We sell activity toys through bookshops and by post, and we want a toy house model in next year's range.
It is a two-storey villa that arrives flat; a child builds it and then keeps it on a shelf.

1. Children of 4 to 6 build it with no glue, tools or loose fasteners. It comes apart by hand and can be rebuilt at least ten times.
2. The villa is closed on all four sides. It has a porch, a railed roof terrace with a canopy and two chairs, a bay window, a side balcony and two dormers.
3. Built, it takes no more than 260 x 150 mm of shelf and stands no taller than 200 mm, with everything that sticks out.
4. There are no more than 40 pieces to handle.
5. It ships in our existing sleeve, which takes flat sheets up to 210 x 280 mm in a stack of up to 10 mm.
6. It stands flat on a table and does not tip when carried on a tray tilted 20 degrees in any direction.
7. While building, a child presses with a flat hand: 20 N down, spread along the main roof, and 10 N down, spread over the terrace. Nothing may crush.
8. It is used indoors and kept dry. It must pass EN 71-1 for children over three.
9. We need 100,000 kits a year.
10. The maker is a printed-toy and games firm with printing, laminating, cutting, creasing, laser and packing departments. Its regular suppliers offer board, plywood, plastic sheet, moulding, thermoforming, wire and textile work.

**Design reasoning**

### What the sleeve and the small hands decide

The pieces must start flat, none longer than 280 mm, and hold each other without a separate fastener. Forty pieces is tight for a villa with this many features, so neighbouring panels should fold from one piece where they can.

If the main roof rests on the two gables, 20 N spread along it puts 10 N on each. The terrace load of 10 N may fall mostly on one porch wall.

### Sheet, scale and wall split

| Choice | Taken | Alternative | Why the alternative loses |
|---|---|---|---|
| Sheet | 2 mm foam board: foam core between printed papers | 3 mm plywood | It doesn't fold. The villa has 24 folds, so 33 pieces would become 57 |
| Sheet | As above | 2 mm solid greyboard | It folds, but hardly yields. A die error of about 0.25 mm would leave some joints loose and others too tight |
| Scale | 178.5 mm tall | Full 200 mm | Blank area grows by 1.12², from an estimated 0.160 to 0.20 m². That is 85% of four sheets, hard to nest, and a fifth sheet uses up the whole 10 mm stack |
| Walls | Right gable folded into the rear wall, about 241 mm long flat | All four walls in one strip | 2 x (135 + 66) = 402 mm, against 280 mm |
| Roof tabs | Square to each slope | Upright | The roof could be lifted straight off against friction alone |

The upper storey is 135 x 66 mm. The base is 230 x 130 mm and runs on 18 mm behind the rear wall. Without that strip, a centre of mass at mid-height over the ridge line gives atan(33/89) = 20 degrees towards the rear, which is no margin.

### A joint that grips without a catch

Each straight slot is 0.1 mm narrower than the board and 0.3 mm shorter than its tab. The core is squeezed and its spring-back is meant to hold the joint. A die error of 0.25 mm on the loose side would undo the 0.1 mm and leave 0.05 mm of the 0.3 mm, so the grip must be tried on slots cut that wide before the dies are ordered. A hooked tab would hold harder, but would drag through the paper at every rebuild.

Most tabs that enter a wall or a roof are 10 mm wide and 4.5 mm long, so they stand 2.5 mm out of a 2 mm panel and their rounded corners lie beyond the slot. Tabs in the base are 2 mm long and end flush, so the villa stands flat.

Where a panel enters at a slant, the slot is wider. The bay's side facets meet the front wall at 60 degrees, and their slots are 3.9 mm wide so that the bay pushes straight in.

### Roofs that fold shut over their tabs

The main roof falls 50 degrees each way, so the gables' tabs in its two slopes point 100 degrees apart. It goes on half open and its slopes are folded down; it cannot then lift straight off. The other pitched roofs work the same way.

The front and rear walls stop 0.5 mm below the main roof, so the gables carry it. The large dormer has tabs in the front slope, and its back has tabs in the rear slope, which ties the two together.

### Where the flat hand's push goes

The left gable is the weaker one, because a 36 mm doorway cuts its foot into two 13 mm legs. 10 N / (2 x 13 x 2 mm²) = 0.19 MPa, against an estimated 0.3 MPa that crushes the core.

The deck rests on the porch walls, the annex wall and the low parts of the front and rear walls. Two tabs hold it to the front wall, just below the level of the arched doorway's sill, where no wall stands beneath it. If the porch front takes all 10 N on its three left posts, the stress is 10 / (26.7 x 2) = 0.19 MPa. On the porch side it is 10 / (21.5 x 2) = 0.23 MPa.

### One board, one way of cutting

| Pieces | Material | Process | What it asks of the shape |
|---|---|---|---|
| Base, front wall, left gable, annex wall, large dormer back, small dormer roof, bay cap, bay gable, deck, front railing, canopy, balcony floor, 4 chair sides | 2 mm foam board | Steel-rule die | Cuts square to the board, rounded window corners, bars wide enough to survive pressing out |
| Gable and rear wall, both dormer walls, bay wall, porch front, porch side, side railing | Same | Same die, scored and folded | Straight folds, one flat blank each, openings clear of the folds |
| Main, large dormer, bay and entrance roofs | Same | Same | One ridge fold; slots square to the slopes |
| 2 chair seats, balcony railing, 2 awnings, gable ring | Same | Same | Short, straight folds |

At 100,000 kits a die cuts a whole outline in one stroke. A laser follows every edge and melts the foam, so it is kept for samples.

Folds are scored 1 mm deep and slit through between 4 mm hinges; the ring's two 8 mm folds are too short to slit. The inside radius is 2 mm. Window bars are at least 3 mm wide, the narrowest being in the bay.

No piece of the villa is bought in finished.

### Building from the walls outwards

1. Build the bay: wall, cap, gable, roof.
2. Build the porch: front, side, deck, entrance roof.
3. Fit the ring, awnings and balcony to the right gable.
4. Add the left gable, annex wall and front wall, then push in the bay and the porch.
5. Seat the house in the base, which bends so that the feet go home one after another.
6. Add the chairs, the railings, and the canopy, which enters the left gable tilted and is pressed down on its posts.
7. Fold the main roof down, then build both dormers on it.

### Check against the brief

1. **No glue, tools or fasteners:** met; every joint is a tab in a slot or notch. **Building by children of 4 to 6, taking apart by hand, ten rebuilds:** to be tested.
2. **Features and four closed sides:** met; each feature has its pieces, and the annex wall closes off the left gable's doorway.
3. **Size:** met, 230 x 130 x 178.5 mm against 260 x 150 x 200 mm. Nothing overhangs the base.
4. **Pieces:** met, 33 against 40.
5. **Sheet size:** met; the longest blank is about 241 x 150 mm, within 280 x 210 mm. **Stack:** four sheets make 8 mm, if the estimated 0.160 m² nests on their 0.235 m²; to be tested.
6. **Stands flat:** met, with flush base tabs. **Tilt:** met; atan(51/89) = 30 degrees towards the rear, the worst side, where 20 are asked. The base and the porch bring the true centre of mass lower and further forward.
7. **20 N on the roof and 10 N on the terrace:** to be tested. The sums give 0.19 and 0.23 MPa against about 0.3 MPa. They cover the legs and posts, not the bending of the 5.5 mm deep lintels over the porch openings.
8. **EN 71-1:** to be tested. The 22 mm ring and the chair pieces are small, so the pack needs the under-three warning.
9. **100,000 kits:** four sheets each is 400,000 press strokes a year; press time to be tested.
10. **Maker:** its own departments can print, laminate, cut and crease every piece; that its board supplier can deliver 2 mm foam board is to be confirmed.

Weak spots that stay open:

- All 20 N on the left end of the roof gives 0.38 MPa, and a thumb directly over one 7.5 mm porch post gives 10 / 15 = 0.67 MPa. Both may crush the board, so the instructions must show a flat hand, and the buyer must be asked whether that is enough at this age. If not, the legs and posts must be wider.
- The deck has a free edge 62 mm long beside the left gable, its softest place. How far it bends under the 10 N has yet to be worked out.
- An awning should pull off at about 7 N and the small dormer at about 6 N. Both are estimates still to be tested. A tug removes them, and they push back in.
- Tabs are not all alike. Widths run from 5 to 14 mm, and the porch's left corner tab stands only 1 mm proud, in an open notch. That notch lines the corner up; the deck holds it.

design.py (build123d, millimetres) builds the pieces and their assembly, and ends with product, the parts list, where each made piece names the folder of its shop programs. Its other words: joins: how the copies of a body hold; order: each copy with the way it comes from, and how far; carries: the load of its use; yearly: how many are made in a year; spec: the ratings, loads, sizes and flows of such a product; turn: leaves its place by turning.

FILE: design.py
"""Slot-together toy villa, die-cut from foam board and put together without glue."""
from math import ceil, cos, radians, sin, sqrt, tan

from build123d import *

# The origin lies under the front left corner of the upper storey. Heights count from the top of the base.


def sind(angle):
    return sin(radians(angle))


def cosd(angle):
    return cos(radians(angle))


def tand(angle):
    return tan(radians(angle))


# Board and joints
MATERIAL = "foam"
T = 2
SCORE = T / 2  # each fold is scored through its outer paper and half the core, and turns on its inner paper
SLIT, HINGE, HINGE_PITCH = 0.1, 4, 20  # along the score a knife goes right through, between short hinges
FOLD_R = 2  # a score opens to a V; the machines fold no tighter than this inside radius
CORNER = FOLD_R + T
GRIP, PINCH = 0.3, 0.1  # a slot is so much shorter and narrower than its tab, within what the core springs back
GAP = 0.5  # where an edge ends beside a piece that doesn't carry it
TAB, SMALL_TAB, TINY_TAB = 10, 8, 5
FLUSH, STUB, PROUD = T, T + 1, T + 2.5  # every tab reaches the far paper of its slot
LEAD_R, FLUSH_R, EDGE_R = 1.5, 0.5, 1  # corners of tabs; of flush tabs; of panes and plates
APEX_R = 3  # a gable's tip clears the roof's fold
LIP = 4  # board left outside a slot

# Base and house
BASE_W, BASE_D, BASE_AT = 230, 130, (-78, -46)
HOUSE_W, HOUSE_D, ANNEX_W = 135, 66, 37
MID = HOUSE_D / 2
STOREY = 53
DECK_TOP = STOREY + T
RIDGE, PITCH = 149, 50  # the gables' apex
EAVES = RIDGE - MID * tand(PITCH) - GAP  # the roof seats on the gables
RIGHT_TABS, LEFT_HIGH_TAB = (14.5, 53, 91.5), 79
LEFT_LOW_TAB, HALL_W, LEFT_FEET = 45, 36, (-24.5, 24.5)  # the left gable's ground floor, with a doorway
ANNEX_TABS = (14, STOREY - 14)
WALL_FEET = (-20, 25, 70, 115)
END_FEET = (-18, 18)
TALL_PANE, TALL_PITCH = (7, 10.5), (11, 15.5)
SQUARE_PANE, SQUARE_PITCH = (7.5, 7.5), (11.5, 12)
LOW_WINDOW, HIGH_WINDOW = 30.5, 80
FRONT_WINDOWS, ATTIC_WINDOW = (-13.5, 19), (58.5, 89)
REAR_WINDOWS = (60, 105)  # on both floors
ARCH_X, ARCH_W, ARCH_TOP = 19.5, 19.5, 93.5
ARCH_SILL, DECK_TABS = DECK_TOP + 3, (12, 34)  # the deck's tabs enter the front wall under the arch

# Main roof and dormers; dormers are measured from the gables' apex
ROOF_SLOPE, ROOF_END, ROOF_TAB = 59, 5, 28
DORMER_X, DORMER_W, DORMER_OUT = 39.5, 52, 37
DORMER_APEX, DORMER_PITCH = 26, 37
DORMER_TOP = DORMER_APEX - DORMER_W / 2 * tand(DORMER_PITCH) - GAP  # the cheeks reach up to the dormer's roof
DORMER_DROP = 2.5  # the corners' tops follow its slope
DORMER_SLOPE, DORMER_ROOF_D, DORMER_TAB = 38.5, 51, 19
DORMER_BACK, BACK_FEET, BACK_FOOT = 5, (-14, 14), 7
DORMER_FEET, SHED_FEET = (18, 38), (25,)  # down the slope
SHED_X, SHED_W, SHED_OUT, SHED_TOP, SHED_TAB = 102, 36, 27.5, -8.5, -18  # the small dormer
SHED_ROOF_W, SHED_ROOF_D = 48, 20
VERGE = 3  # the dormer and bay roofs reach so far in front of their walls

# Bay
BAY_X, BAY_H, FACET, FACET_TURN = 108, 73, 18.5, 60
APOTHEM = FACET / 2 / tand(FACET_TURN / 2) + FOLD_R
BAY_CENTRE = FOLD_R * cosd(FACET_TURN)
BAY_OUT = APOTHEM + T - BAY_CENTRE
BAY_PANE, BAY_PANE_PITCH, BAY_WINDOWS = (4.5, 7.5), (7.5, 10.5), (19, BAY_H - 19)
BAY_TAB_Z, BAY_TAB = BAY_H / 2, 14
CAP_W, BAY_GABLE_FEET = 51, (-16, 16)
BAY_APEX, BAY_PITCH, BAY_SLOPE = 102, 45, 42
BAY_ROOF_TAB, ROOF_PEG = 18, 19  # the bay and entrance roofs are pegged into the front wall
ROSE_Z, ROSE_D, ROSE_BAR = 86, 16, 3

# Porch and terrace, measured from the porch's front left corner
PORCH_X, PORCH_Y, PORCH_W = -65, -29, 144
PORCH_D = HOUSE_D - PORCH_Y
FRONT_PITCH, FRONT_OPENING = 33, 25.5
FRONT_BAYS = [26.5 + k * FRONT_PITCH for k in range(3)]
SIDE_PITCH, SIDE_OPENING = 29.5, 22
SIDE_BAYS = [19.5 + k * SIDE_PITCH for k in range(3)]
SILL, SHOULDER, LINTEL, BRACKET, BRACKET_R = 16.5, 44, 47.5, 4, 2
PIERCING, PIERCING_Z, PIERCING_PITCH = (6, 5.5), 8.5, 11
PORCH_TAB_Z = 26
FRONT_RETURN, FRONT_RETURN_POST, FRONT_RETURN_OPENING, RETURN_PIERCING = -PORCH_Y - CORNER, 1, 16, (9, 6)
REAR_RETURN, REAR_RETURN_POST, REAR_RETURN_OPENING = -PORCH_X - ANNEX_W - LIP - CORNER - GAP, 3, 13
ENTRANCE_X, ENTRANCE_W, ENTRANCE_APEX, ENTRANCE_SLOPE, ENTRANCE_TAB = 124.5, 24, 78, 38, 16.5
HEX_Z, HEX_R = 62, 5
DECK_END = 106
RAIL_H, RAIL_HOLE_Z, RAIL_PITCH, RAIL_TAB = 17, 9, 20.5, 6
RAIL_Y = T  # the front railing's tabs pass through the deck, close behind the porch front
RAIL_STOP = T + 1.5  # the entrance gable's left tab, which stands in front of that railing's end
FRONT_HOLE, SIDE_HOLE, REAR_HOLE = 9.5, 13, 22.5  # the first hole of each run
FRONT_RAIL_FEET = [x - FRONT_PITCH / 2 for x in FRONT_BAYS]
SIDE_RAIL_FEET = [y + SIDE_PITCH / 2 for y in SIDE_BAYS[:2]]
REAR_RAIL_FOOT = 45
POSTS, POST_W, CAPITAL_W, CAPITAL_H = (46.5, 88), 6, 11, 5
CANOPY_Z, CANOPY_FRONT, SCALLOPS, SCALLOP_H = 102, 37, 8, 1.5
CANOPY_TABS = (-14, 14)
CHAIRS = [(x, 64) for x in (27, 53)]
CHAIR_W, CHAIR_D, CHAIR_H = 13, 16, 18
SEAT_Z, SEAT_FRONT, SEAT_BACK, BACK_L, BACK_ANGLE, SEAT_TAB = 10.5, 6.5, 3.5, 12, 75, 6

# On the right gable
BALCONY_W, BALCONY_OUT, BALCONY_H, BALCONY_PITCH = 52, 13, 11, 14
BALCONY_HOLE, FLOOR_W, FLOOR_OUT = (6.5, 5), 54, 11
FLOOR_TABS = (-12, 12)
AWNING_W, AWNING_OUT, AWNING_H = 28, 12, 12
AWNING_TOPS = [z + 18 for z in (LOW_WINDOW, HIGH_WINDOW)]
CHEEK_TAB_Z = -(AWNING_H + CORNER) / 2
RING_Z, RING_D, RING_BORE = 123.5, 22, 13
RING_LUG = sqrt(RING_D**2 - SMALL_TAB**2) / 2  # where the ring's two tabs fold back from its rim

RIGHT, UP, LEFT, DOWN = -90, 0, 90, 180  # the way a tab points
ALONG, ACROSS = 0, 90  # the way a slot lies


def roof_top(out):
    """Height of the main roof's face over the gables' apex, so far out from the ridge."""
    return T / cosd(PITCH) - out * tand(PITCH)


# Features of the sketch being drawn


def box(x0, y0, x1, y1, radius=0, mode=Mode.ADD):
    with Locations(((x0 + x1) / 2, (y0 + y1) / 2)):
        if radius:
            RectangleRounded(x1 - x0, y1 - y0, radius, mode=mode)
        else:
            Rectangle(x1 - x0, y1 - y0, mode=mode)


def tabs(places, way, length, width=TAB):
    """Tabs rooted at the places; their lead-in corners lie beyond the slot if they stand out."""
    with BuildSketch() as tab:
        Rectangle(width, length, align=(Align.CENTER, Align.MIN))
        fillet(tab.vertices().group_by(Axis.Y)[-1], min(LEAD_R, max(FLUSH_R, length - T)))
    with Locations(*places):
        add(tab.sketch, rotation=way)


def slots(places, way, width=TAB, across=T):
    with Locations(*places):
        Rectangle(width - GRIP, across - PINCH, rotation=way, mode=Mode.SUBTRACT)


def notches(places, width=TAB):
    """Slots that lie open in an upright edge: they line a corner up, and the closed slots hold it."""
    with Locations(*places):
        Rectangle(2 * T, width - GRIP, mode=Mode.SUBTRACT)


def reliefs(places, width=TAB):  # room in a wall's top for the side railing's tabs, which pass through the deck
    with Locations(*[(x, STOREY) for x in places]):
        Rectangle(width + 2 * GAP, 2 * (STUB - T + GAP), mode=Mode.SUBTRACT)


def holes(places, size=PIERCING):
    with Locations(*places):
        RectangleRounded(*size, EDGE_R, mode=Mode.SUBTRACT)


def windows(places, pane=TALL_PANE, pitch=TALL_PITCH):
    with Locations(*places), GridLocations(*pitch, 2, 2):
        RectangleRounded(*pane, EDGE_R, mode=Mode.SUBTRACT)


def opening(x, width, sill=SILL):
    """A porch opening with a bracket in each top corner."""
    with BuildSketch() as shape:
        box(-width / 2, sill, width / 2, SHOULDER)
        box(BRACKET - width / 2, SHOULDER, width / 2 - BRACKET, LINTEL)
        rows = shape.vertices().group_by(Axis.Y)
        shoulders = rows[1].sort_by(Axis.X)
        fillet([shoulders[0], shoulders[-1], *rows[2]], BRACKET_R)
    with Locations((x, 0)):
        add(shape.sketch, mode=Mode.SUBTRACT)


def porch_bays(places, width):
    for x in places:
        opening(x, width)
        holes([(x + side * PIERCING_PITCH / 2, PIERCING_Z) for side in (-1, 1)])
    tabs([(x, 0) for x in places], DOWN, FLUSH)
    tabs([(x, STOREY) for x in places], UP, FLUSH)


def porch_return(length, post, width):
    """The short wall from a porch corner back to the house, with an opening of that width."""
    middle = CORNER + post + width / 2
    box(CORNER, 0, CORNER + length, STOREY)
    opening(middle, width)
    holes([(middle, PIERCING_Z)], RETURN_PIERCING)
    tabs([(CORNER + length / 2, 0)], DOWN, FLUSH)


def on_slopes(apex, pitch, down, out=0):
    """A place on each slope of a gable, so far down from its apex and out from its edge."""
    return [Pos(*apex) * Rot(0, 0, -side * pitch) * Pos(side * down, out) for side in (-1, 1)]


def gable(apex, pitch, left, right, foot, tab, left_length=PROUD):
    """A gable that reaches left and right of its apex and down to foot; its tabs stand square to the slopes, and lock the roof on."""
    low = foot - apex[1]
    with BuildSketch() as shape:
        Polygon((0, 0), (-left, -left * tand(pitch)), (-left, low), (right, low), (right, -right * tand(pitch)), align=None)
        fillet(shape.vertices().sort_by(Axis.Y)[-1], APEX_R)
    with Locations(apex):
        add(shape.sketch)
    for place, length in zip(on_slopes(apex, pitch, tab), (left_length, PROUD)):
        tabs([place], UP, length)


def long_wall(right_end):
    """What the front and rear walls share: the stepped outline, the feet and the joints at the left."""
    box(-ANNEX_W - LIP, 0, 0, STOREY)
    box(0, 0, right_end, EAVES)
    tabs([(x, 0) for x in WALL_FEET], DOWN, FLUSH)
    slots([(T / 2 - ANNEX_W, z) for z in ANNEX_TABS] + [(T / 2, LEFT_LOW_TAB)], ACROSS)
    notches([(0, LEFT_HIGH_TAB)])
    windows([(x, LOW_WINDOW) for x in FRONT_WINDOWS])


# Folds, and the planes of folded panels


def fold(place, angle, length, foot_rise=0, head_drop=0):
    """A slit fold about place's z axis, starting on its x axis; on the way round, its ends may slant."""
    count = ceil(length / HINGE_PITCH)
    step = (length - HINGE) / count
    with BuildPart() as bend:
        with BuildSketch(Plane.XZ):
            box(FOLD_R, 0, CORNER, length)
        revolve(axis=Axis.Z, revolution_arc=angle)
        if step > HINGE:
            with BuildSketch(Plane.XZ.rotated((0, 0, angle / 2))):
                for k in range(count):
                    box(0, k * step + HINGE, CORNER + T, (k + 1) * step)
            extrude(amount=SLIT / 2, both=True, mode=Mode.SUBTRACT)
        for z, rise in ((-CORNER, foot_rise), (length, -head_drop)):
            if rise:
                for k in range(5):
                    with BuildSketch(Plane.XZ.rotated((0, 0, angle * k / 4))):
                        box(FOLD_R / 2, z + rise * k / 4, CORNER + T, z + rise * k / 4 + CORNER)
                loft(mode=Mode.SUBTRACT)
    add(place * bend.part)


def slope(pitch, side):
    """The underside of a roof's right (1) or left (-1) slope; x runs down from the apex."""
    return Plane((0, 0, 0), x_dir=(side * cosd(pitch), 0, -sind(pitch)), z_dir=(side * sind(pitch), 0, cosd(pitch)))


def pitched_roof(pitch, left, right, front, back, gables, tab, pegged=False):
    """Two slopes about the apex, the ridge along y from front to back, slotted for gables at the given y."""
    with BuildPart() as roof:
        for side, down, rearward in ((-1, left, DOWN), (1, right, UP)):
            with BuildSketch(slope(pitch, side)) as panel:
                y0, y1 = sorted((side * front, side * back))
                box(FOLD_R * tand(pitch), y0, down, y1)
                fillet(panel.vertices().group_by(Axis.X)[-1], EDGE_R)
                slots([(tab, side * y) for y in gables], ALONG)
                if pegged:
                    tabs([(ROOF_PEG, side * back)], rearward, PROUD)
            extrude(amount=T)
        fold(Pos(0, back, -FOLD_R / cosd(pitch)) * Rot(90, 0, 0) * Rot(0, 0, 90 - pitch), 2 * pitch, back - front)
    return roof.part


def dormer_walls(width, out, top, feet, head_drop=0, back=None, top_tab=None):
    """A dormer's front and two cheeks, about the point of the ridge behind it; cheeks with a back run on over the ridge."""
    half, start = width / 2 - CORNER, CORNER - out
    sill, low = roof_top(out - T), roof_top(-start)
    with BuildPart() as walls:
        with BuildSketch(Plane.YZ.offset(width / 2)) as cheek:
            if back:
                Polygon((start, low), (0, roof_top(0)), (back, roof_top(0) - back / tand(PITCH)), (back, top), (start, top), align=None)
                fillet(cheek.vertices().sort_by_distance((0, roof_top(0)))[0], CORNER)
            else:
                Polygon((start, low), (start + (top - low) / tand(PITCH), top), (start, top), align=None)
                fillet(cheek.vertices().sort_by(Axis.X)[-1], EDGE_R / 2)
            tabs([Rot(0, 0, PITCH) * Pos(-down, T) for down in feet], DOWN, PROUD, SMALL_TAB)
            if top_tab:
                tabs([(top_tab, top)], UP, PROUD, SMALL_TAB)
        extrude(amount=-T)
        fold(Location((half, start, sill), -90), 90, top + head_drop - sill, low - sill, head_drop)
        mirror(about=Plane.YZ)
        with BuildSketch(Plane.XZ.offset(out)):
            box(-half, sill, half, top + head_drop)
        extrude(amount=-T)
    return walls.part


def facet_place(side):
    """Middle of the bay's left (-1), front (0) or right (1) facet, in plan."""
    return Pos(0, BAY_CENTRE) * Rot(0, 0, side * FACET_TURN) * Pos(0, -APOTHEM - T / 2)


# The pieces


def make_base():
    with BuildPart() as base:
        with BuildSketch():
            with Locations(BASE_AT):
                box(0, 0, BASE_W, BASE_D, EDGE_R)
            slots([(x, y) for x in WALL_FEET for y in (T / 2, HOUSE_D - T / 2)], ALONG)
            slots([(x, MID + y) for x in (T / 2 - ANNEX_W, HOUSE_W - T / 2) for y in END_FEET], ACROSS)
            slots([(T / 2, MID + y) for y in LEFT_FEET], ACROSS, SMALL_TAB)
            slots([Pos(BAY_X, 0) * facet_place(side) for side in (-1, 0, 1)], ALONG, SMALL_TAB)
            with Locations((PORCH_X, PORCH_Y)):
                slots([(x, T / 2) for x in FRONT_BAYS] + [(CORNER + REAR_RETURN / 2, PORCH_D - T / 2)], ALONG)
                slots([(T / 2, y) for y in SIDE_BAYS] + [(PORCH_W - T / 2, CORNER + FRONT_RETURN / 2)], ACROSS)
        extrude(amount=T)
    return base.part


def make_front_wall():
    bay_root = (facet_place(1) * Pos(FACET / 2, T / 2)).position.X
    bay_slot = T * sind(FACET_TURN) + PROUD * cosd(FACET_TURN)  # the bay's tabs enter at a slant
    with BuildPart() as wall:
        with BuildSketch(Plane.XZ):
            long_wall(HOUSE_W + LIP)
            slots([(HOUSE_W - T / 2, z) for z in RIGHT_TABS], ACROSS)
            windows([ATTIC_WINDOW], SQUARE_PANE, SQUARE_PITCH)
            box(ARCH_X - ARCH_W / 2, ARCH_SILL, ARCH_X + ARCH_W / 2, ARCH_TOP - ARCH_W / 2, mode=Mode.SUBTRACT)
            with Locations((ARCH_X, ARCH_TOP - ARCH_W / 2)):
                Circle(ARCH_W / 2, mode=Mode.SUBTRACT)
            slots([(BAY_X + side * (bay_root + bay_slot / 2), BAY_TAB_Z) for side in (-1, 1)], ACROSS, BAY_TAB, bay_slot)
            slots(on_slopes((BAY_X, BAY_APEX), BAY_PITCH, ROOF_PEG, T / 2), ALONG)
            slots(on_slopes((PORCH_X + ENTRANCE_X, ENTRANCE_APEX), PITCH, ROOF_PEG, T / 2), ALONG)
            slots([(x, STOREY + T / 2) for x in DECK_TABS], ALONG)
            slots([(PORCH_X + PORCH_W - T / 2, PORCH_TAB_Z)], ACROSS)
        extrude(amount=-T)
    return wall.part


def make_gable_and_rear_wall():
    """The right gable, which folds round the corner into the rear wall."""
    front, rear = MID - T, MID - CORNER
    with BuildPart() as wall:
        with BuildSketch(Plane.YZ):
            gable((0, RIDGE), PITCH, front, rear, 0, ROOF_TAB)
            tabs([(-front, z) for z in RIGHT_TABS], LEFT, PROUD)
            tabs([(y, 0) for y in END_FEET], DOWN, FLUSH)
            windows([(0, LOW_WINDOW), (0, HIGH_WINDOW)])
            slots([(y, STOREY + T / 2) for y in FLOOR_TABS], ALONG)
            slots([(0, z - T / 2) for z in AWNING_TOPS], ALONG)
            for side in (-1, 1):
                slots([(side * (BALCONY_W - T) / 2, DECK_TOP + BALCONY_H / 2)], ACROSS, SMALL_TAB)
                slots([(side * (AWNING_W - T) / 2, z + CHEEK_TAB_Z) for z in AWNING_TOPS], ACROSS, TINY_TAB)
                slots([(side * (RING_LUG + CORNER - T / 2), RING_Z)], ACROSS, SMALL_TAB)
            with Locations((0, RING_Z)):
                Circle(RING_BORE / 2, mode=Mode.SUBTRACT)
        extrude(amount=-T)
        with BuildSketch(Plane.XZ.offset(-MID).shift_origin((-HOUSE_W, MID, 0))):  # the rear wall
            long_wall(HOUSE_W - CORNER)
            reliefs([PORCH_X + REAR_RAIL_FOOT])
            windows([(x, z) for x in REAR_WINDOWS for z in (LOW_WINDOW, HIGH_WINDOW)])
        extrude(amount=T)
        fold(Pos(-CORNER, rear), 90, EAVES)
    return wall.part


def make_left_gable():  # stands in the base
    half = MID - T
    with BuildPart() as wall:
        with BuildSketch(Plane.YZ):
            gable((0, RIDGE), PITCH, half, half, 0, ROOF_TAB)
            for side in (-1, 1):
                tabs([(side * half, z) for z in (LEFT_LOW_TAB, LEFT_HIGH_TAB)], side * RIGHT, PROUD)
            tabs([(y, 0) for y in LEFT_FEET], DOWN, FLUSH, SMALL_TAB)
            opening(0, HALL_W, sill=0)
            windows([(0, HIGH_WINDOW)])
            slots([(y, CANOPY_Z + T / 2) for y in CANOPY_TABS], ALONG)
        extrude(amount=T)
    return wall.part


def make_annex_wall():  # closes the ground floor and carries the deck
    half = MID - T
    with BuildPart() as wall:
        with BuildSketch(Plane.YZ):
            box(-half, 0, half, STOREY)
            for side in (-1, 1):
                tabs([(side * half, z) for z in ANNEX_TABS], side * RIGHT, PROUD)
            tabs([(y, 0) for y in END_FEET], DOWN, FLUSH)
            windows([(0, LOW_WINDOW)])
        extrude(amount=T)
    return wall.part


def make_main_roof():
    """Its right slope faces the front of the house."""
    back_slot = T / cosd(PITCH) + T * tand(PITCH)  # the dormer's back stands upright in the slope
    back_middle = (DORMER_BACK + T) / cosd(PITCH) - back_slot / 2
    with BuildPart() as roof:
        add(pitched_roof(PITCH, ROOF_SLOPE, ROOF_SLOPE, -ROOF_END, HOUSE_W + ROOF_END, (T / 2, HOUSE_W - T / 2), ROOF_TAB))
        with BuildSketch(slope(PITCH, 1)):
            for x, width, feet in ((DORMER_X, DORMER_W, DORMER_FEET), (SHED_X, SHED_W, SHED_FEET)):
                with Locations(*[(down, x + side * (width - T) / 2) for down in feet for side in (-1, 1)]):
                    Rectangle(SMALL_TAB - GRIP, T - PINCH)
        with BuildSketch(slope(PITCH, -1)):
            with Locations(*[(back_middle, -DORMER_X - x) for x in BACK_FEET]):
                Rectangle(back_slot - PINCH, TAB - GRIP)
        extrude(amount=T, mode=Mode.SUBTRACT)
    return roof.part


def make_large_dormer_wall():
    half = DORMER_W / 2 - CORNER
    with BuildPart() as wall:
        add(dormer_walls(DORMER_W, DORMER_OUT, DORMER_TOP, DORMER_FEET, DORMER_DROP, back=DORMER_BACK))
        with BuildSketch(Plane.XZ.offset(DORMER_OUT)):
            gable((0, DORMER_APEX), DORMER_PITCH, half, half, DORMER_TOP, DORMER_TAB)
        extrude(amount=-T)
    return wall.part


def make_large_dormer_back():
    foot = roof_top(DORMER_BACK)
    with BuildPart() as wall:
        with BuildSketch(Plane.XZ):
            gable((0, DORMER_APEX), DORMER_PITCH, DORMER_W / 2, DORMER_W / 2, foot, DORMER_TAB)
            tabs([(x, foot) for x in BACK_FEET], DOWN, BACK_FOOT)
        extrude(amount=-T)
    return wall.part


def make_large_dormer_roof():
    front, gables = -DORMER_OUT - VERGE, (T / 2 - DORMER_OUT, DORMER_BACK + T / 2)
    return pitched_roof(DORMER_PITCH, DORMER_SLOPE, DORMER_SLOPE, front, front + DORMER_ROOF_D, gables, DORMER_TAB)


def make_small_dormer_wall():
    return dormer_walls(SHED_W, SHED_OUT, SHED_TOP, SHED_FEET, top_tab=SHED_TAB)


def make_small_dormer_roof():
    front = -SHED_OUT - VERGE
    with BuildPart() as roof:
        with BuildSketch():
            box(-SHED_ROOF_W / 2, front, SHED_ROOF_W / 2, front + SHED_ROOF_D, EDGE_R)
            slots([(side * (SHED_W - T) / 2, SHED_TAB) for side in (-1, 1)], ACROSS, SMALL_TAB)
        extrude(amount=T)
    return roof.part


def make_bay_wall():
    with BuildPart() as wall:
        for side in (-1, 0, 1):
            with BuildSketch(Plane(facet_place(side) * Rot(90, 0, 0))):
                box(-FACET / 2, 0, FACET / 2, BAY_H)
                windows([(0, z) for z in BAY_WINDOWS], BAY_PANE, BAY_PANE_PITCH)
                tabs([(0, 0)], DOWN, FLUSH, SMALL_TAB)
                tabs([(0, BAY_H)], UP, FLUSH, SMALL_TAB)
                if side:
                    tabs([(side * FACET / 2, BAY_TAB_Z)], side * RIGHT, PROUD, BAY_TAB)
            extrude(amount=T / 2, both=True)
        for side in (-1, 0):
            fold(facet_place(side) * Location((FACET / 2, FOLD_R + T / 2, 0), -90), FACET_TURN, BAY_H)
    return wall.part

def make_bay_cap():
    with BuildPart() as cap:
        with BuildSketch():
            box(-CAP_W / 2, -BAY_OUT - LIP, CAP_W / 2, -GAP, EDGE_R)
            slots([facet_place(side) for side in (-1, 0, 1)], ALONG, SMALL_TAB)
            slots([(x, T / 2 - BAY_OUT) for x in BAY_GABLE_FEET], ALONG)
        extrude(amount=T)
    return cap.part


def make_bay_gable():
    with BuildSketch() as rose:
        Circle(ROSE_D / 2)
        Rectangle(ROSE_D, ROSE_BAR, mode=Mode.SUBTRACT)
        Rectangle(ROSE_BAR, ROSE_D, mode=Mode.SUBTRACT)
    with BuildPart() as wall:
        with BuildSketch(Plane.XZ):
            gable((0, BAY_APEX), BAY_PITCH, CAP_W / 2, CAP_W / 2, BAY_H + T, BAY_ROOF_TAB)
            tabs([(x, BAY_H + T) for x in BAY_GABLE_FEET], DOWN, FLUSH)
            with Locations((0, ROSE_Z)):
                add(rose.sketch, mode=Mode.SUBTRACT)
        extrude(amount=-T)
    return wall.part


def make_bay_roof():
    return pitched_roof(BAY_PITCH, BAY_SLOPE, BAY_SLOPE, -BAY_OUT - VERGE, 0, [T / 2 - BAY_OUT], BAY_ROOF_TAB, pegged=True)


def make_porch_front():
    end = PORCH_W - CORNER
    with BuildPart() as porch:
        with BuildSketch(Plane.XZ):
            box(0, 0, end, STOREY)
            gable((ENTRANCE_X, ENTRANCE_APEX), PITCH, ENTRANCE_X - DECK_END - GAP, end - ENTRANCE_X, STOREY, ENTRANCE_TAB, RAIL_STOP)
            porch_bays(FRONT_BAYS, FRONT_OPENING)
            opening(ENTRANCE_X, ENTRANCE_W, sill=0)
            notches([(0, PORCH_TAB_Z)])
            with Locations((ENTRANCE_X, HEX_Z)):
                RegularPolygon(HEX_R, 6, mode=Mode.SUBTRACT)
        extrude(amount=-T)
        with BuildSketch(Plane.YZ.offset(PORCH_W)):
            porch_return(FRONT_RETURN, FRONT_RETURN_POST, FRONT_RETURN_OPENING)
            tabs([(-PORCH_Y, PORCH_TAB_Z)], RIGHT, PROUD)  # into the front wall
        extrude(amount=-T)
        fold(Location((end, CORNER, 0), -90), 90, STOREY)
    return porch.part


def make_porch_side():
    end = PORCH_D - CORNER
    with BuildPart() as porch:
        with BuildSketch(Plane.YZ):
            box(T, 0, end, STOREY)
            porch_bays(SIDE_BAYS, SIDE_OPENING)
            tabs([(T, PORCH_TAB_Z)], LEFT, STUB)
            reliefs(SIDE_RAIL_FEET, SMALL_TAB)
        extrude(amount=T)
        with BuildSketch(Plane.XZ.offset(-PORCH_D)):
            porch_return(REAR_RETURN, REAR_RETURN_POST, REAR_RETURN_OPENING)
            tabs([(CORNER + REAR_RETURN / 2, STOREY)], UP, FLUSH)
        extrude(amount=T)
        fold(Location((CORNER, end, 0), 90), 90, STOREY)
    return porch.part


def make_deck():
    with BuildPart() as deck:
        with BuildSketch() as plan:
            box(-LIP, -LIP, DECK_END, -PORCH_Y)
            box(-LIP, -LIP, -PORCH_X - GAP, PORCH_D + LIP)
            fillet(plan.vertices().group_by(Axis.X)[0], EDGE_R)
            tabs([(x - PORCH_X, -PORCH_Y) for x in DECK_TABS], UP, PROUD)
            slots([(x, T / 2) for x in FRONT_BAYS] + [(x, RAIL_Y + T / 2) for x in FRONT_RAIL_FEET], ALONG)
            slots([(x, PORCH_D - T / 2) for x in (CORNER + REAR_RETURN / 2, REAR_RAIL_FOOT)], ALONG)
            slots([(T / 2, y) for y in SIDE_BAYS], ACROSS)
            slots([(T / 2, y) for y in SIDE_RAIL_FEET], ACROSS, SMALL_TAB)
            slots([(x + side * (CHAIR_W + T) / 2, y) for x, y in CHAIRS for side in (-1, 1)], ACROSS, SMALL_TAB)
        extrude(amount=T)
    return deck.part


def make_entrance_roof():  # its short left slope ends on the deck; a valley fold there would need a score from the back
    left = (ENTRANCE_APEX - DECK_TOP) / sind(PITCH)
    return pitched_roof(PITCH, left, ENTRANCE_SLOPE, -LIP, -PORCH_Y, [T / 2], ENTRANCE_TAB, pegged=True)


def make_front_railing():
    """Its right end lies on the entrance roof, behind the gable's tab, which keeps it from tipping outward."""
    toe = ENTRANCE_X - (ENTRANCE_APEX + T / cosd(PITCH) - DECK_TOP) / tand(PITCH)
    with BuildPart() as railing:
        with BuildSketch(Plane.XZ) as strip:
            Polygon((T, 0), (toe, 0), (toe + RAIL_H / tand(PITCH), RAIL_H), (T, RAIL_H), align=None)
            fillet(strip.vertices().sort_by(Axis.X)[-1], EDGE_R / 2)
            holes([(FRONT_HOLE + k * RAIL_PITCH, RAIL_HOLE_Z) for k in range(5)])
            tabs([(x, 0) for x in FRONT_RAIL_FEET], DOWN, PROUD)
            tabs([(T, RAIL_HOLE_Z)], LEFT, STUB, RAIL_TAB)
        extrude(amount=-T)
    return railing.part


def make_side_railing():
    end, top = PORCH_D - CORNER, CANOPY_Z - DECK_TOP
    with BuildPart() as railing:
        with BuildSketch(Plane.YZ):
            box(RAIL_Y, 0, end, RAIL_H)
            with Locations(*[(y, top) for y in POSTS]):
                Rectangle(POST_W, top - RAIL_H, align=(Align.CENTER, Align.MAX))
                SlotOverall(CAPITAL_W, CAPITAL_H, align=(Align.CENTER, Align.MAX))
            tabs([(y, top) for y in POSTS], UP, FLUSH, TINY_TAB)
            tabs([(y, 0) for y in SIDE_RAIL_FEET], DOWN, STUB, SMALL_TAB)
            holes([(SIDE_HOLE + k * RAIL_PITCH, RAIL_HOLE_Z) for k in range(4)])
            notches([(RAIL_Y, RAIL_HOLE_Z)], RAIL_TAB)
        extrude(amount=T)
        with BuildSketch(Plane.XZ.offset(-PORCH_D)):
            box(CORNER, 0, -PORCH_X - GAP, RAIL_H)
            tabs([(REAR_RAIL_FOOT, 0)], DOWN, STUB)
            holes([(REAR_HOLE + k * RAIL_PITCH, RAIL_HOLE_Z) for k in range(2)])
        extrude(amount=T)
        fold(Location((CORNER, end, 0), 90), 90, RAIL_H)
    return railing.part


def make_canopy():
    step, edge = (LIP - PORCH_X) / SCALLOPS, CANOPY_FRONT + SCALLOP_H
    with BuildPart() as canopy:
        with BuildSketch():
            with BuildLine():
                for k in range(SCALLOPS):
                    SagittaArc((k * step - LIP, edge), ((k + 1) * step - LIP, edge), -SCALLOP_H)
                Polyline((-PORCH_X, edge), (-PORCH_X, PORCH_D), (-LIP, PORCH_D), (-LIP, edge))
            make_face()
            tabs([(-PORCH_X, MID - PORCH_Y + y) for y in CANOPY_TABS], RIGHT, PROUD)
            slots([(T / 2, y) for y in POSTS], ACROSS, TINY_TAB)
        extrude(amount=T)
    return canopy.part


def make_chair_side():
    with BuildPart() as side:
        with BuildSketch(Plane.YZ):
            box(-CHAIR_D / 2, 0, CHAIR_D / 2, CHAIR_H - CHAIR_D / 2)
            with Locations((0, CHAIR_H - CHAIR_D / 2)):
                Circle(CHAIR_D / 2)
            tabs([(0, 0)], DOWN, PROUD, SMALL_TAB)
            slots([(0, SEAT_Z + T / 2)], ALONG, SEAT_TAB)
        extrude(amount=T / 2, both=True)
    return side.part


def make_chair_seat():
    hinge = Pos(0, SEAT_BACK, CORNER)
    with BuildPart() as seat:
        with BuildSketch():
            box(-CHAIR_W / 2, -SEAT_FRONT, CHAIR_W / 2, SEAT_BACK)
            tabs([(-CHAIR_W / 2, 0)], LEFT, STUB, SEAT_TAB)
            tabs([(CHAIR_W / 2, 0)], RIGHT, STUB, SEAT_TAB)
        with BuildSketch(Plane(hinge * Rot(BACK_ANGLE, 0, 0)).offset(-CORNER)) as back:
            box(-CHAIR_W / 2, 0, CHAIR_W / 2, BACK_L)
            fillet(back.vertices().group_by(Axis.Y)[-1], EDGE_R)
        extrude(amount=T)
        fold(hinge * Pos(-CHAIR_W / 2, 0) * Rot(0, 90, 0), BACK_ANGLE, CHAIR_W)
    return seat.part


def make_balcony_floor():
    with BuildPart() as floor:
        with BuildSketch() as plan:
            box(0, -FLOOR_W / 2, FLOOR_OUT, FLOOR_W / 2)
            fillet(plan.vertices().group_by(Axis.X)[-1], EDGE_R)
            tabs([(0, y) for y in FLOOR_TABS], LEFT, PROUD)
        extrude(amount=T)
    return floor.part


def make_balcony_railing():
    half, end = BALCONY_W / 2 - CORNER, BALCONY_OUT - CORNER
    with BuildPart() as railing:
        with BuildSketch(Plane.YZ.offset(BALCONY_OUT - T)):
            box(-half, 0, half, BALCONY_H)
            holes([(k * BALCONY_PITCH, BALCONY_H / 2) for k in (-1, 0, 1)], BALCONY_HOLE)
        with BuildSketch(Plane.XZ.offset(-BALCONY_W / 2), Plane.XZ.offset(BALCONY_W / 2 - T)):
            box(0, 0, end, BALCONY_H)
            tabs([(0, BALCONY_H / 2)], LEFT, PROUD, SMALL_TAB)
        extrude(amount=T)
        fold(Location((end, -half, 0), -90), 90, BALCONY_H)
        fold(Location((end, half, 0)), 90, BALCONY_H)
    return railing.part


def make_awning():
    half = AWNING_W / 2 - CORNER
    with BuildPart() as awning:
        with BuildSketch(Plane.XY.offset(-T)):
            box(0, -half, AWNING_OUT, half)
            tabs([(0, 0)], LEFT, PROUD)
        with BuildSketch(Plane.XZ.offset(-AWNING_W / 2), Plane.XZ.offset(AWNING_W / 2 - T)) as cheek:
            box(0, -AWNING_H, AWNING_OUT, -CORNER)
            fillet(cheek.vertices().group_by(Axis.Y)[0].sort_by(Axis.X)[-1], EDGE_R)
            tabs([(0, CHEEK_TAB_Z)], LEFT, PROUD, TINY_TAB)
        extrude(amount=T)
        fold(Plane.YZ.location * Pos(half, -CORNER), 90, AWNING_OUT)
        fold(Plane.YZ.location * Location((-half, -CORNER, 0), 90), 90, AWNING_OUT)
    return awning.part


def make_gable_ring():
    with BuildPart() as ring:
        with BuildSketch(Plane.XZ.offset(-RING_LUG - CORNER)):
            tabs([(0, 0)], LEFT, PROUD, SMALL_TAB)
        extrude(amount=T)
        fold(Pos(0, RING_LUG, -SMALL_TAB / 2), 90, SMALL_TAB)
        mirror(about=Plane.XZ)
        with BuildSketch(Plane.YZ.offset(FOLD_R)):
            Circle(RING_D / 2)
            Circle(RING_BORE / 2, mode=Mode.SUBTRACT)
            Rectangle(2 * RING_LUG, RING_D + T, mode=Mode.INTERSECT)
        extrude(amount=T)
    return ring.part


if __name__ == "__main__":
    ground = Pos(0, 0, T)
    porch = ground * Pos(PORCH_X, PORCH_Y)
    terrace = porch * Pos(0, 0, DECK_TOP)
    bay = ground * Pos(BAY_X, 0)
    right = ground * Pos(HOUSE_W, MID)
    ridge = ground * Pos(0, MID, RIDGE)
    chair_side, chair_seat, awning = make_chair_side(), make_chair_seat(), make_awning()
    assembly = Compound(children=[
        Pos(0, 0, 0) * make_base(),  # Base-1
        ground * make_front_wall(),  # Front wall-1
        right * make_gable_and_rear_wall(),  # Gable and rear wall-1
        ground * Pos(0, MID) * make_left_gable(),  # Left gable-1
        ground * Pos(-ANNEX_W, MID) * make_annex_wall(),  # Annex wall-1
        ridge * Rot(0, 0, -90) * make_main_roof(),  # Main roof-1
        ridge * Pos(DORMER_X, 0) * make_large_dormer_wall(),  # Large dormer wall-1
        ridge * Pos(DORMER_X, DORMER_BACK) * make_large_dormer_back(),  # Large dormer back-1
        ridge * Pos(DORMER_X, 0, DORMER_APEX) * make_large_dormer_roof(),  # Large dormer roof-1
        ridge * Pos(SHED_X, 0) * make_small_dormer_wall(),  # Small dormer wall-1
        ridge * Pos(SHED_X, 0, SHED_TOP) * make_small_dormer_roof(),  # Small dormer roof-1
        bay * make_bay_wall(),  # Bay wall-1
        bay * Pos(0, 0, BAY_H) * make_bay_cap(),  # Bay cap-1
        bay * Pos(0, -BAY_OUT) * make_bay_gable(),  # Bay gable-1
        bay * Pos(0, 0, BAY_APEX) * make_bay_roof(),  # Bay roof-1
        porch * make_porch_front(),  # Porch front-1
        porch * make_porch_side(),  # Porch side-1
        porch * Pos(0, 0, STOREY) * make_deck(),  # Deck-1
        porch * Pos(ENTRANCE_X, 0, ENTRANCE_APEX) * make_entrance_roof(),  # Entrance roof-1
        terrace * Pos(0, RAIL_Y) * make_front_railing(),  # Front railing-1
        terrace * make_side_railing(),  # Side railing-1
        porch * Pos(0, 0, CANOPY_Z) * make_canopy(),  # Canopy-1
        *[terrace * Pos(x + side * (CHAIR_W + T) / 2, y) * chair_side for x, y in CHAIRS for side in (-1, 1)],  # Chair side
        *[terrace * Pos(x, y, SEAT_Z) * chair_seat for x, y in CHAIRS],  # Chair seat
        right * Pos(0, 0, STOREY) * make_balcony_floor(),  # Balcony floor-1
        right * Pos(0, 0, DECK_TOP) * make_balcony_railing(),  # Balcony railing-1
        *[right * Pos(0, 0, z) * awning for z in AWNING_TOPS],  # Awning
        right * Pos(0, 0, RING_Z) * make_gable_ring(),  # Gable ring-1
    ])

COLOURS = {
    "#58a83c": ["Base"],
    "#e3d9a2": ["Front wall", "Gable and rear wall", "Left gable", "Annex wall", "Large dormer wall", "Large dormer back",
                "Small dormer wall", "Bay wall", "Bay cap", "Bay gable", "Porch front", "Porch side", "Deck", "Front railing",
                "Side railing", "Balcony floor"],
    "#e8586c": ["Main roof", "Large dormer roof", "Small dormer roof", "Bay roof", "Entrance roof"],
    "#c0c4b6": ["Canopy"],
    "#7d3520": ["Chair side", "Chair seat"],
    "#6450c8": ["Balcony railing"],
    "#a03440": ["Awning"],
    "#96d09a": ["Gable ring"],
}
SHELL = "Gable and rear wall-1"
TABBED_INTO = {  # each copy, and the copies whose slots grip its tabs; a slanting tab is gripped on two sides only
    "Front wall-1": ["Base-1"],
    SHELL: ["Base-1", "Front wall-1", "Main roof-1"],
    "Left gable-1": ["Base-1", "Front wall-1", SHELL, "Main roof-1"],
    "Annex wall-1": ["Base-1", "Front wall-1", SHELL],
    "Large dormer wall-1": ["Main roof-1", "Large dormer roof-1"],
    "Large dormer back-1": ["Main roof-1", "Large dormer roof-1"],
    "Small dormer wall-1": ["Main roof-1", "Small dormer roof-1"],
    "Bay wall-1": ["Base-1", "Front wall-1", "Bay cap-1"],
    "Bay gable-1": ["Bay cap-1", "Bay roof-1"],
    "Bay roof-1": ["Front wall-1"],
    "Porch front-1": ["Base-1", "Front wall-1", "Deck-1", "Entrance roof-1"],
    "Porch side-1": ["Base-1", "Deck-1"],
    "Deck-1": ["Front wall-1"],
    "Entrance roof-1": ["Front wall-1"],
    "Front railing-1": ["Deck-1"],
    "Side railing-1": ["Deck-1", "Canopy-1"],
    "Canopy-1": ["Left gable-1"],
    "Chair seat-1": ["Chair side-1", "Chair side-2"],
    "Chair seat-2": ["Chair side-3", "Chair side-4"],
    **{f"Chair side-{k}": ["Deck-1"] for k in (1, 2, 3, 4)},
    **{copy: [SHELL] for copy in ("Balcony floor-1", "Balcony railing-1", "Awning-1", "Awning-2", "Gable ring-1")},
}
ABOVE, FRONT, BEHIND, WEST, EAST = [0, 0, 1], [0, -1, 0], [0, 1, 0], [-1, 0, 0], [1, 0, 0]
OFF_SLOPE = [0, -sind(PITCH), cosd(PITCH)]
CANOPY_TILT = 2.5  # the canopy goes into the gable tilted, and is then pressed down on its posts


def put(copy, way=None, travel=20):
    return {"put": [copy], "from": way, "travel": travel} if way else {"put": [copy]}


product = {
    "name": "Slot-together toy villa",
    "yearly": 100000,
    "pieces": {name: {"folder": name.lower().replace(" ", "_"), "material": MATERIAL, "finish": f"{colour} plastic"}
               for colour, names in COLOURS.items() for name in names},
    "joins": [[copy, other, "press"] for copy, others in TABBED_INTO.items() for other in others],
    "order": [  # each roof goes on half open, and its slopes are folded down over their tabs
        put("Base-1"),
        {"group": "bay", "steps": [put("Bay wall-1"), put("Bay cap-1", ABOVE), put("Bay gable-1", ABOVE), put("Bay roof-1", ABOVE, 40)]},
        {"group": "porch", "steps": [put("Porch front-1"), put("Porch side-1", BEHIND), put("Deck-1", ABOVE, 40), put("Entrance roof-1", ABOVE, 40)]},
        {"group": "house", "steps": [
            put(SHELL), put("Gable ring-1", EAST), put("Awning-1", EAST), put("Awning-2", EAST),
            put("Balcony floor-1", EAST), put("Balcony railing-1", EAST), put("Left gable-1", FRONT, 80),
            put("Annex wall-1", FRONT, 80), put("Front wall-1", FRONT), put("@bay", FRONT), put("@porch", FRONT, 110)]},
        put("@house", ABOVE),  # the base bends, so the feet are pressed home one after another
        {"group": "chair 1", "steps": [put("Chair seat-1"), put("Chair side-1", WEST), put("Chair side-2", EAST)]},
        {"group": "chair 2", "steps": [put("Chair seat-2"), put("Chair side-3", WEST), put("Chair side-4", EAST)]},
        put("@chair 1", ABOVE, 110),
        put("@chair 2", ABOVE, 110),
        {"group": "railing", "steps": [put("Side railing-1"), put("Front railing-1", FRONT)]},
        put("@railing", ABOVE, 110),
        {**put("Canopy-1", [-cosd(CANOPY_TILT), 0, sind(CANOPY_TILT)], 90),
         "turn": {"at": [T / 2, MID, T + CANOPY_Z + T / 2], "axis": [0, 1, 0], "angle": CANOPY_TILT}},
        put("Main roof-1", ABOVE, 60),  # before the large dormer, which ties its two slopes together
        put("Large dormer wall-1", OFF_SLOPE, 60), put("Large dormer back-1", ABOVE, 50), put("Large dormer roof-1", ABOVE, 40),
        put("Small dormer wall-1", OFF_SLOPE, 60), put("Small dormer roof-1", ABOVE, 50),
    ],
    "carries": [{"on": ["Main roof-1"], "newtons": 20}, {"on": ["Deck-1"], "newtons": 10}],  # a child pressing them home
    "spec": {"size": [BASE_W, BASE_D, T + RIDGE + DORMER_APEX + CORNER - FOLD_R / cosd(DORMER_PITCH)]},
}
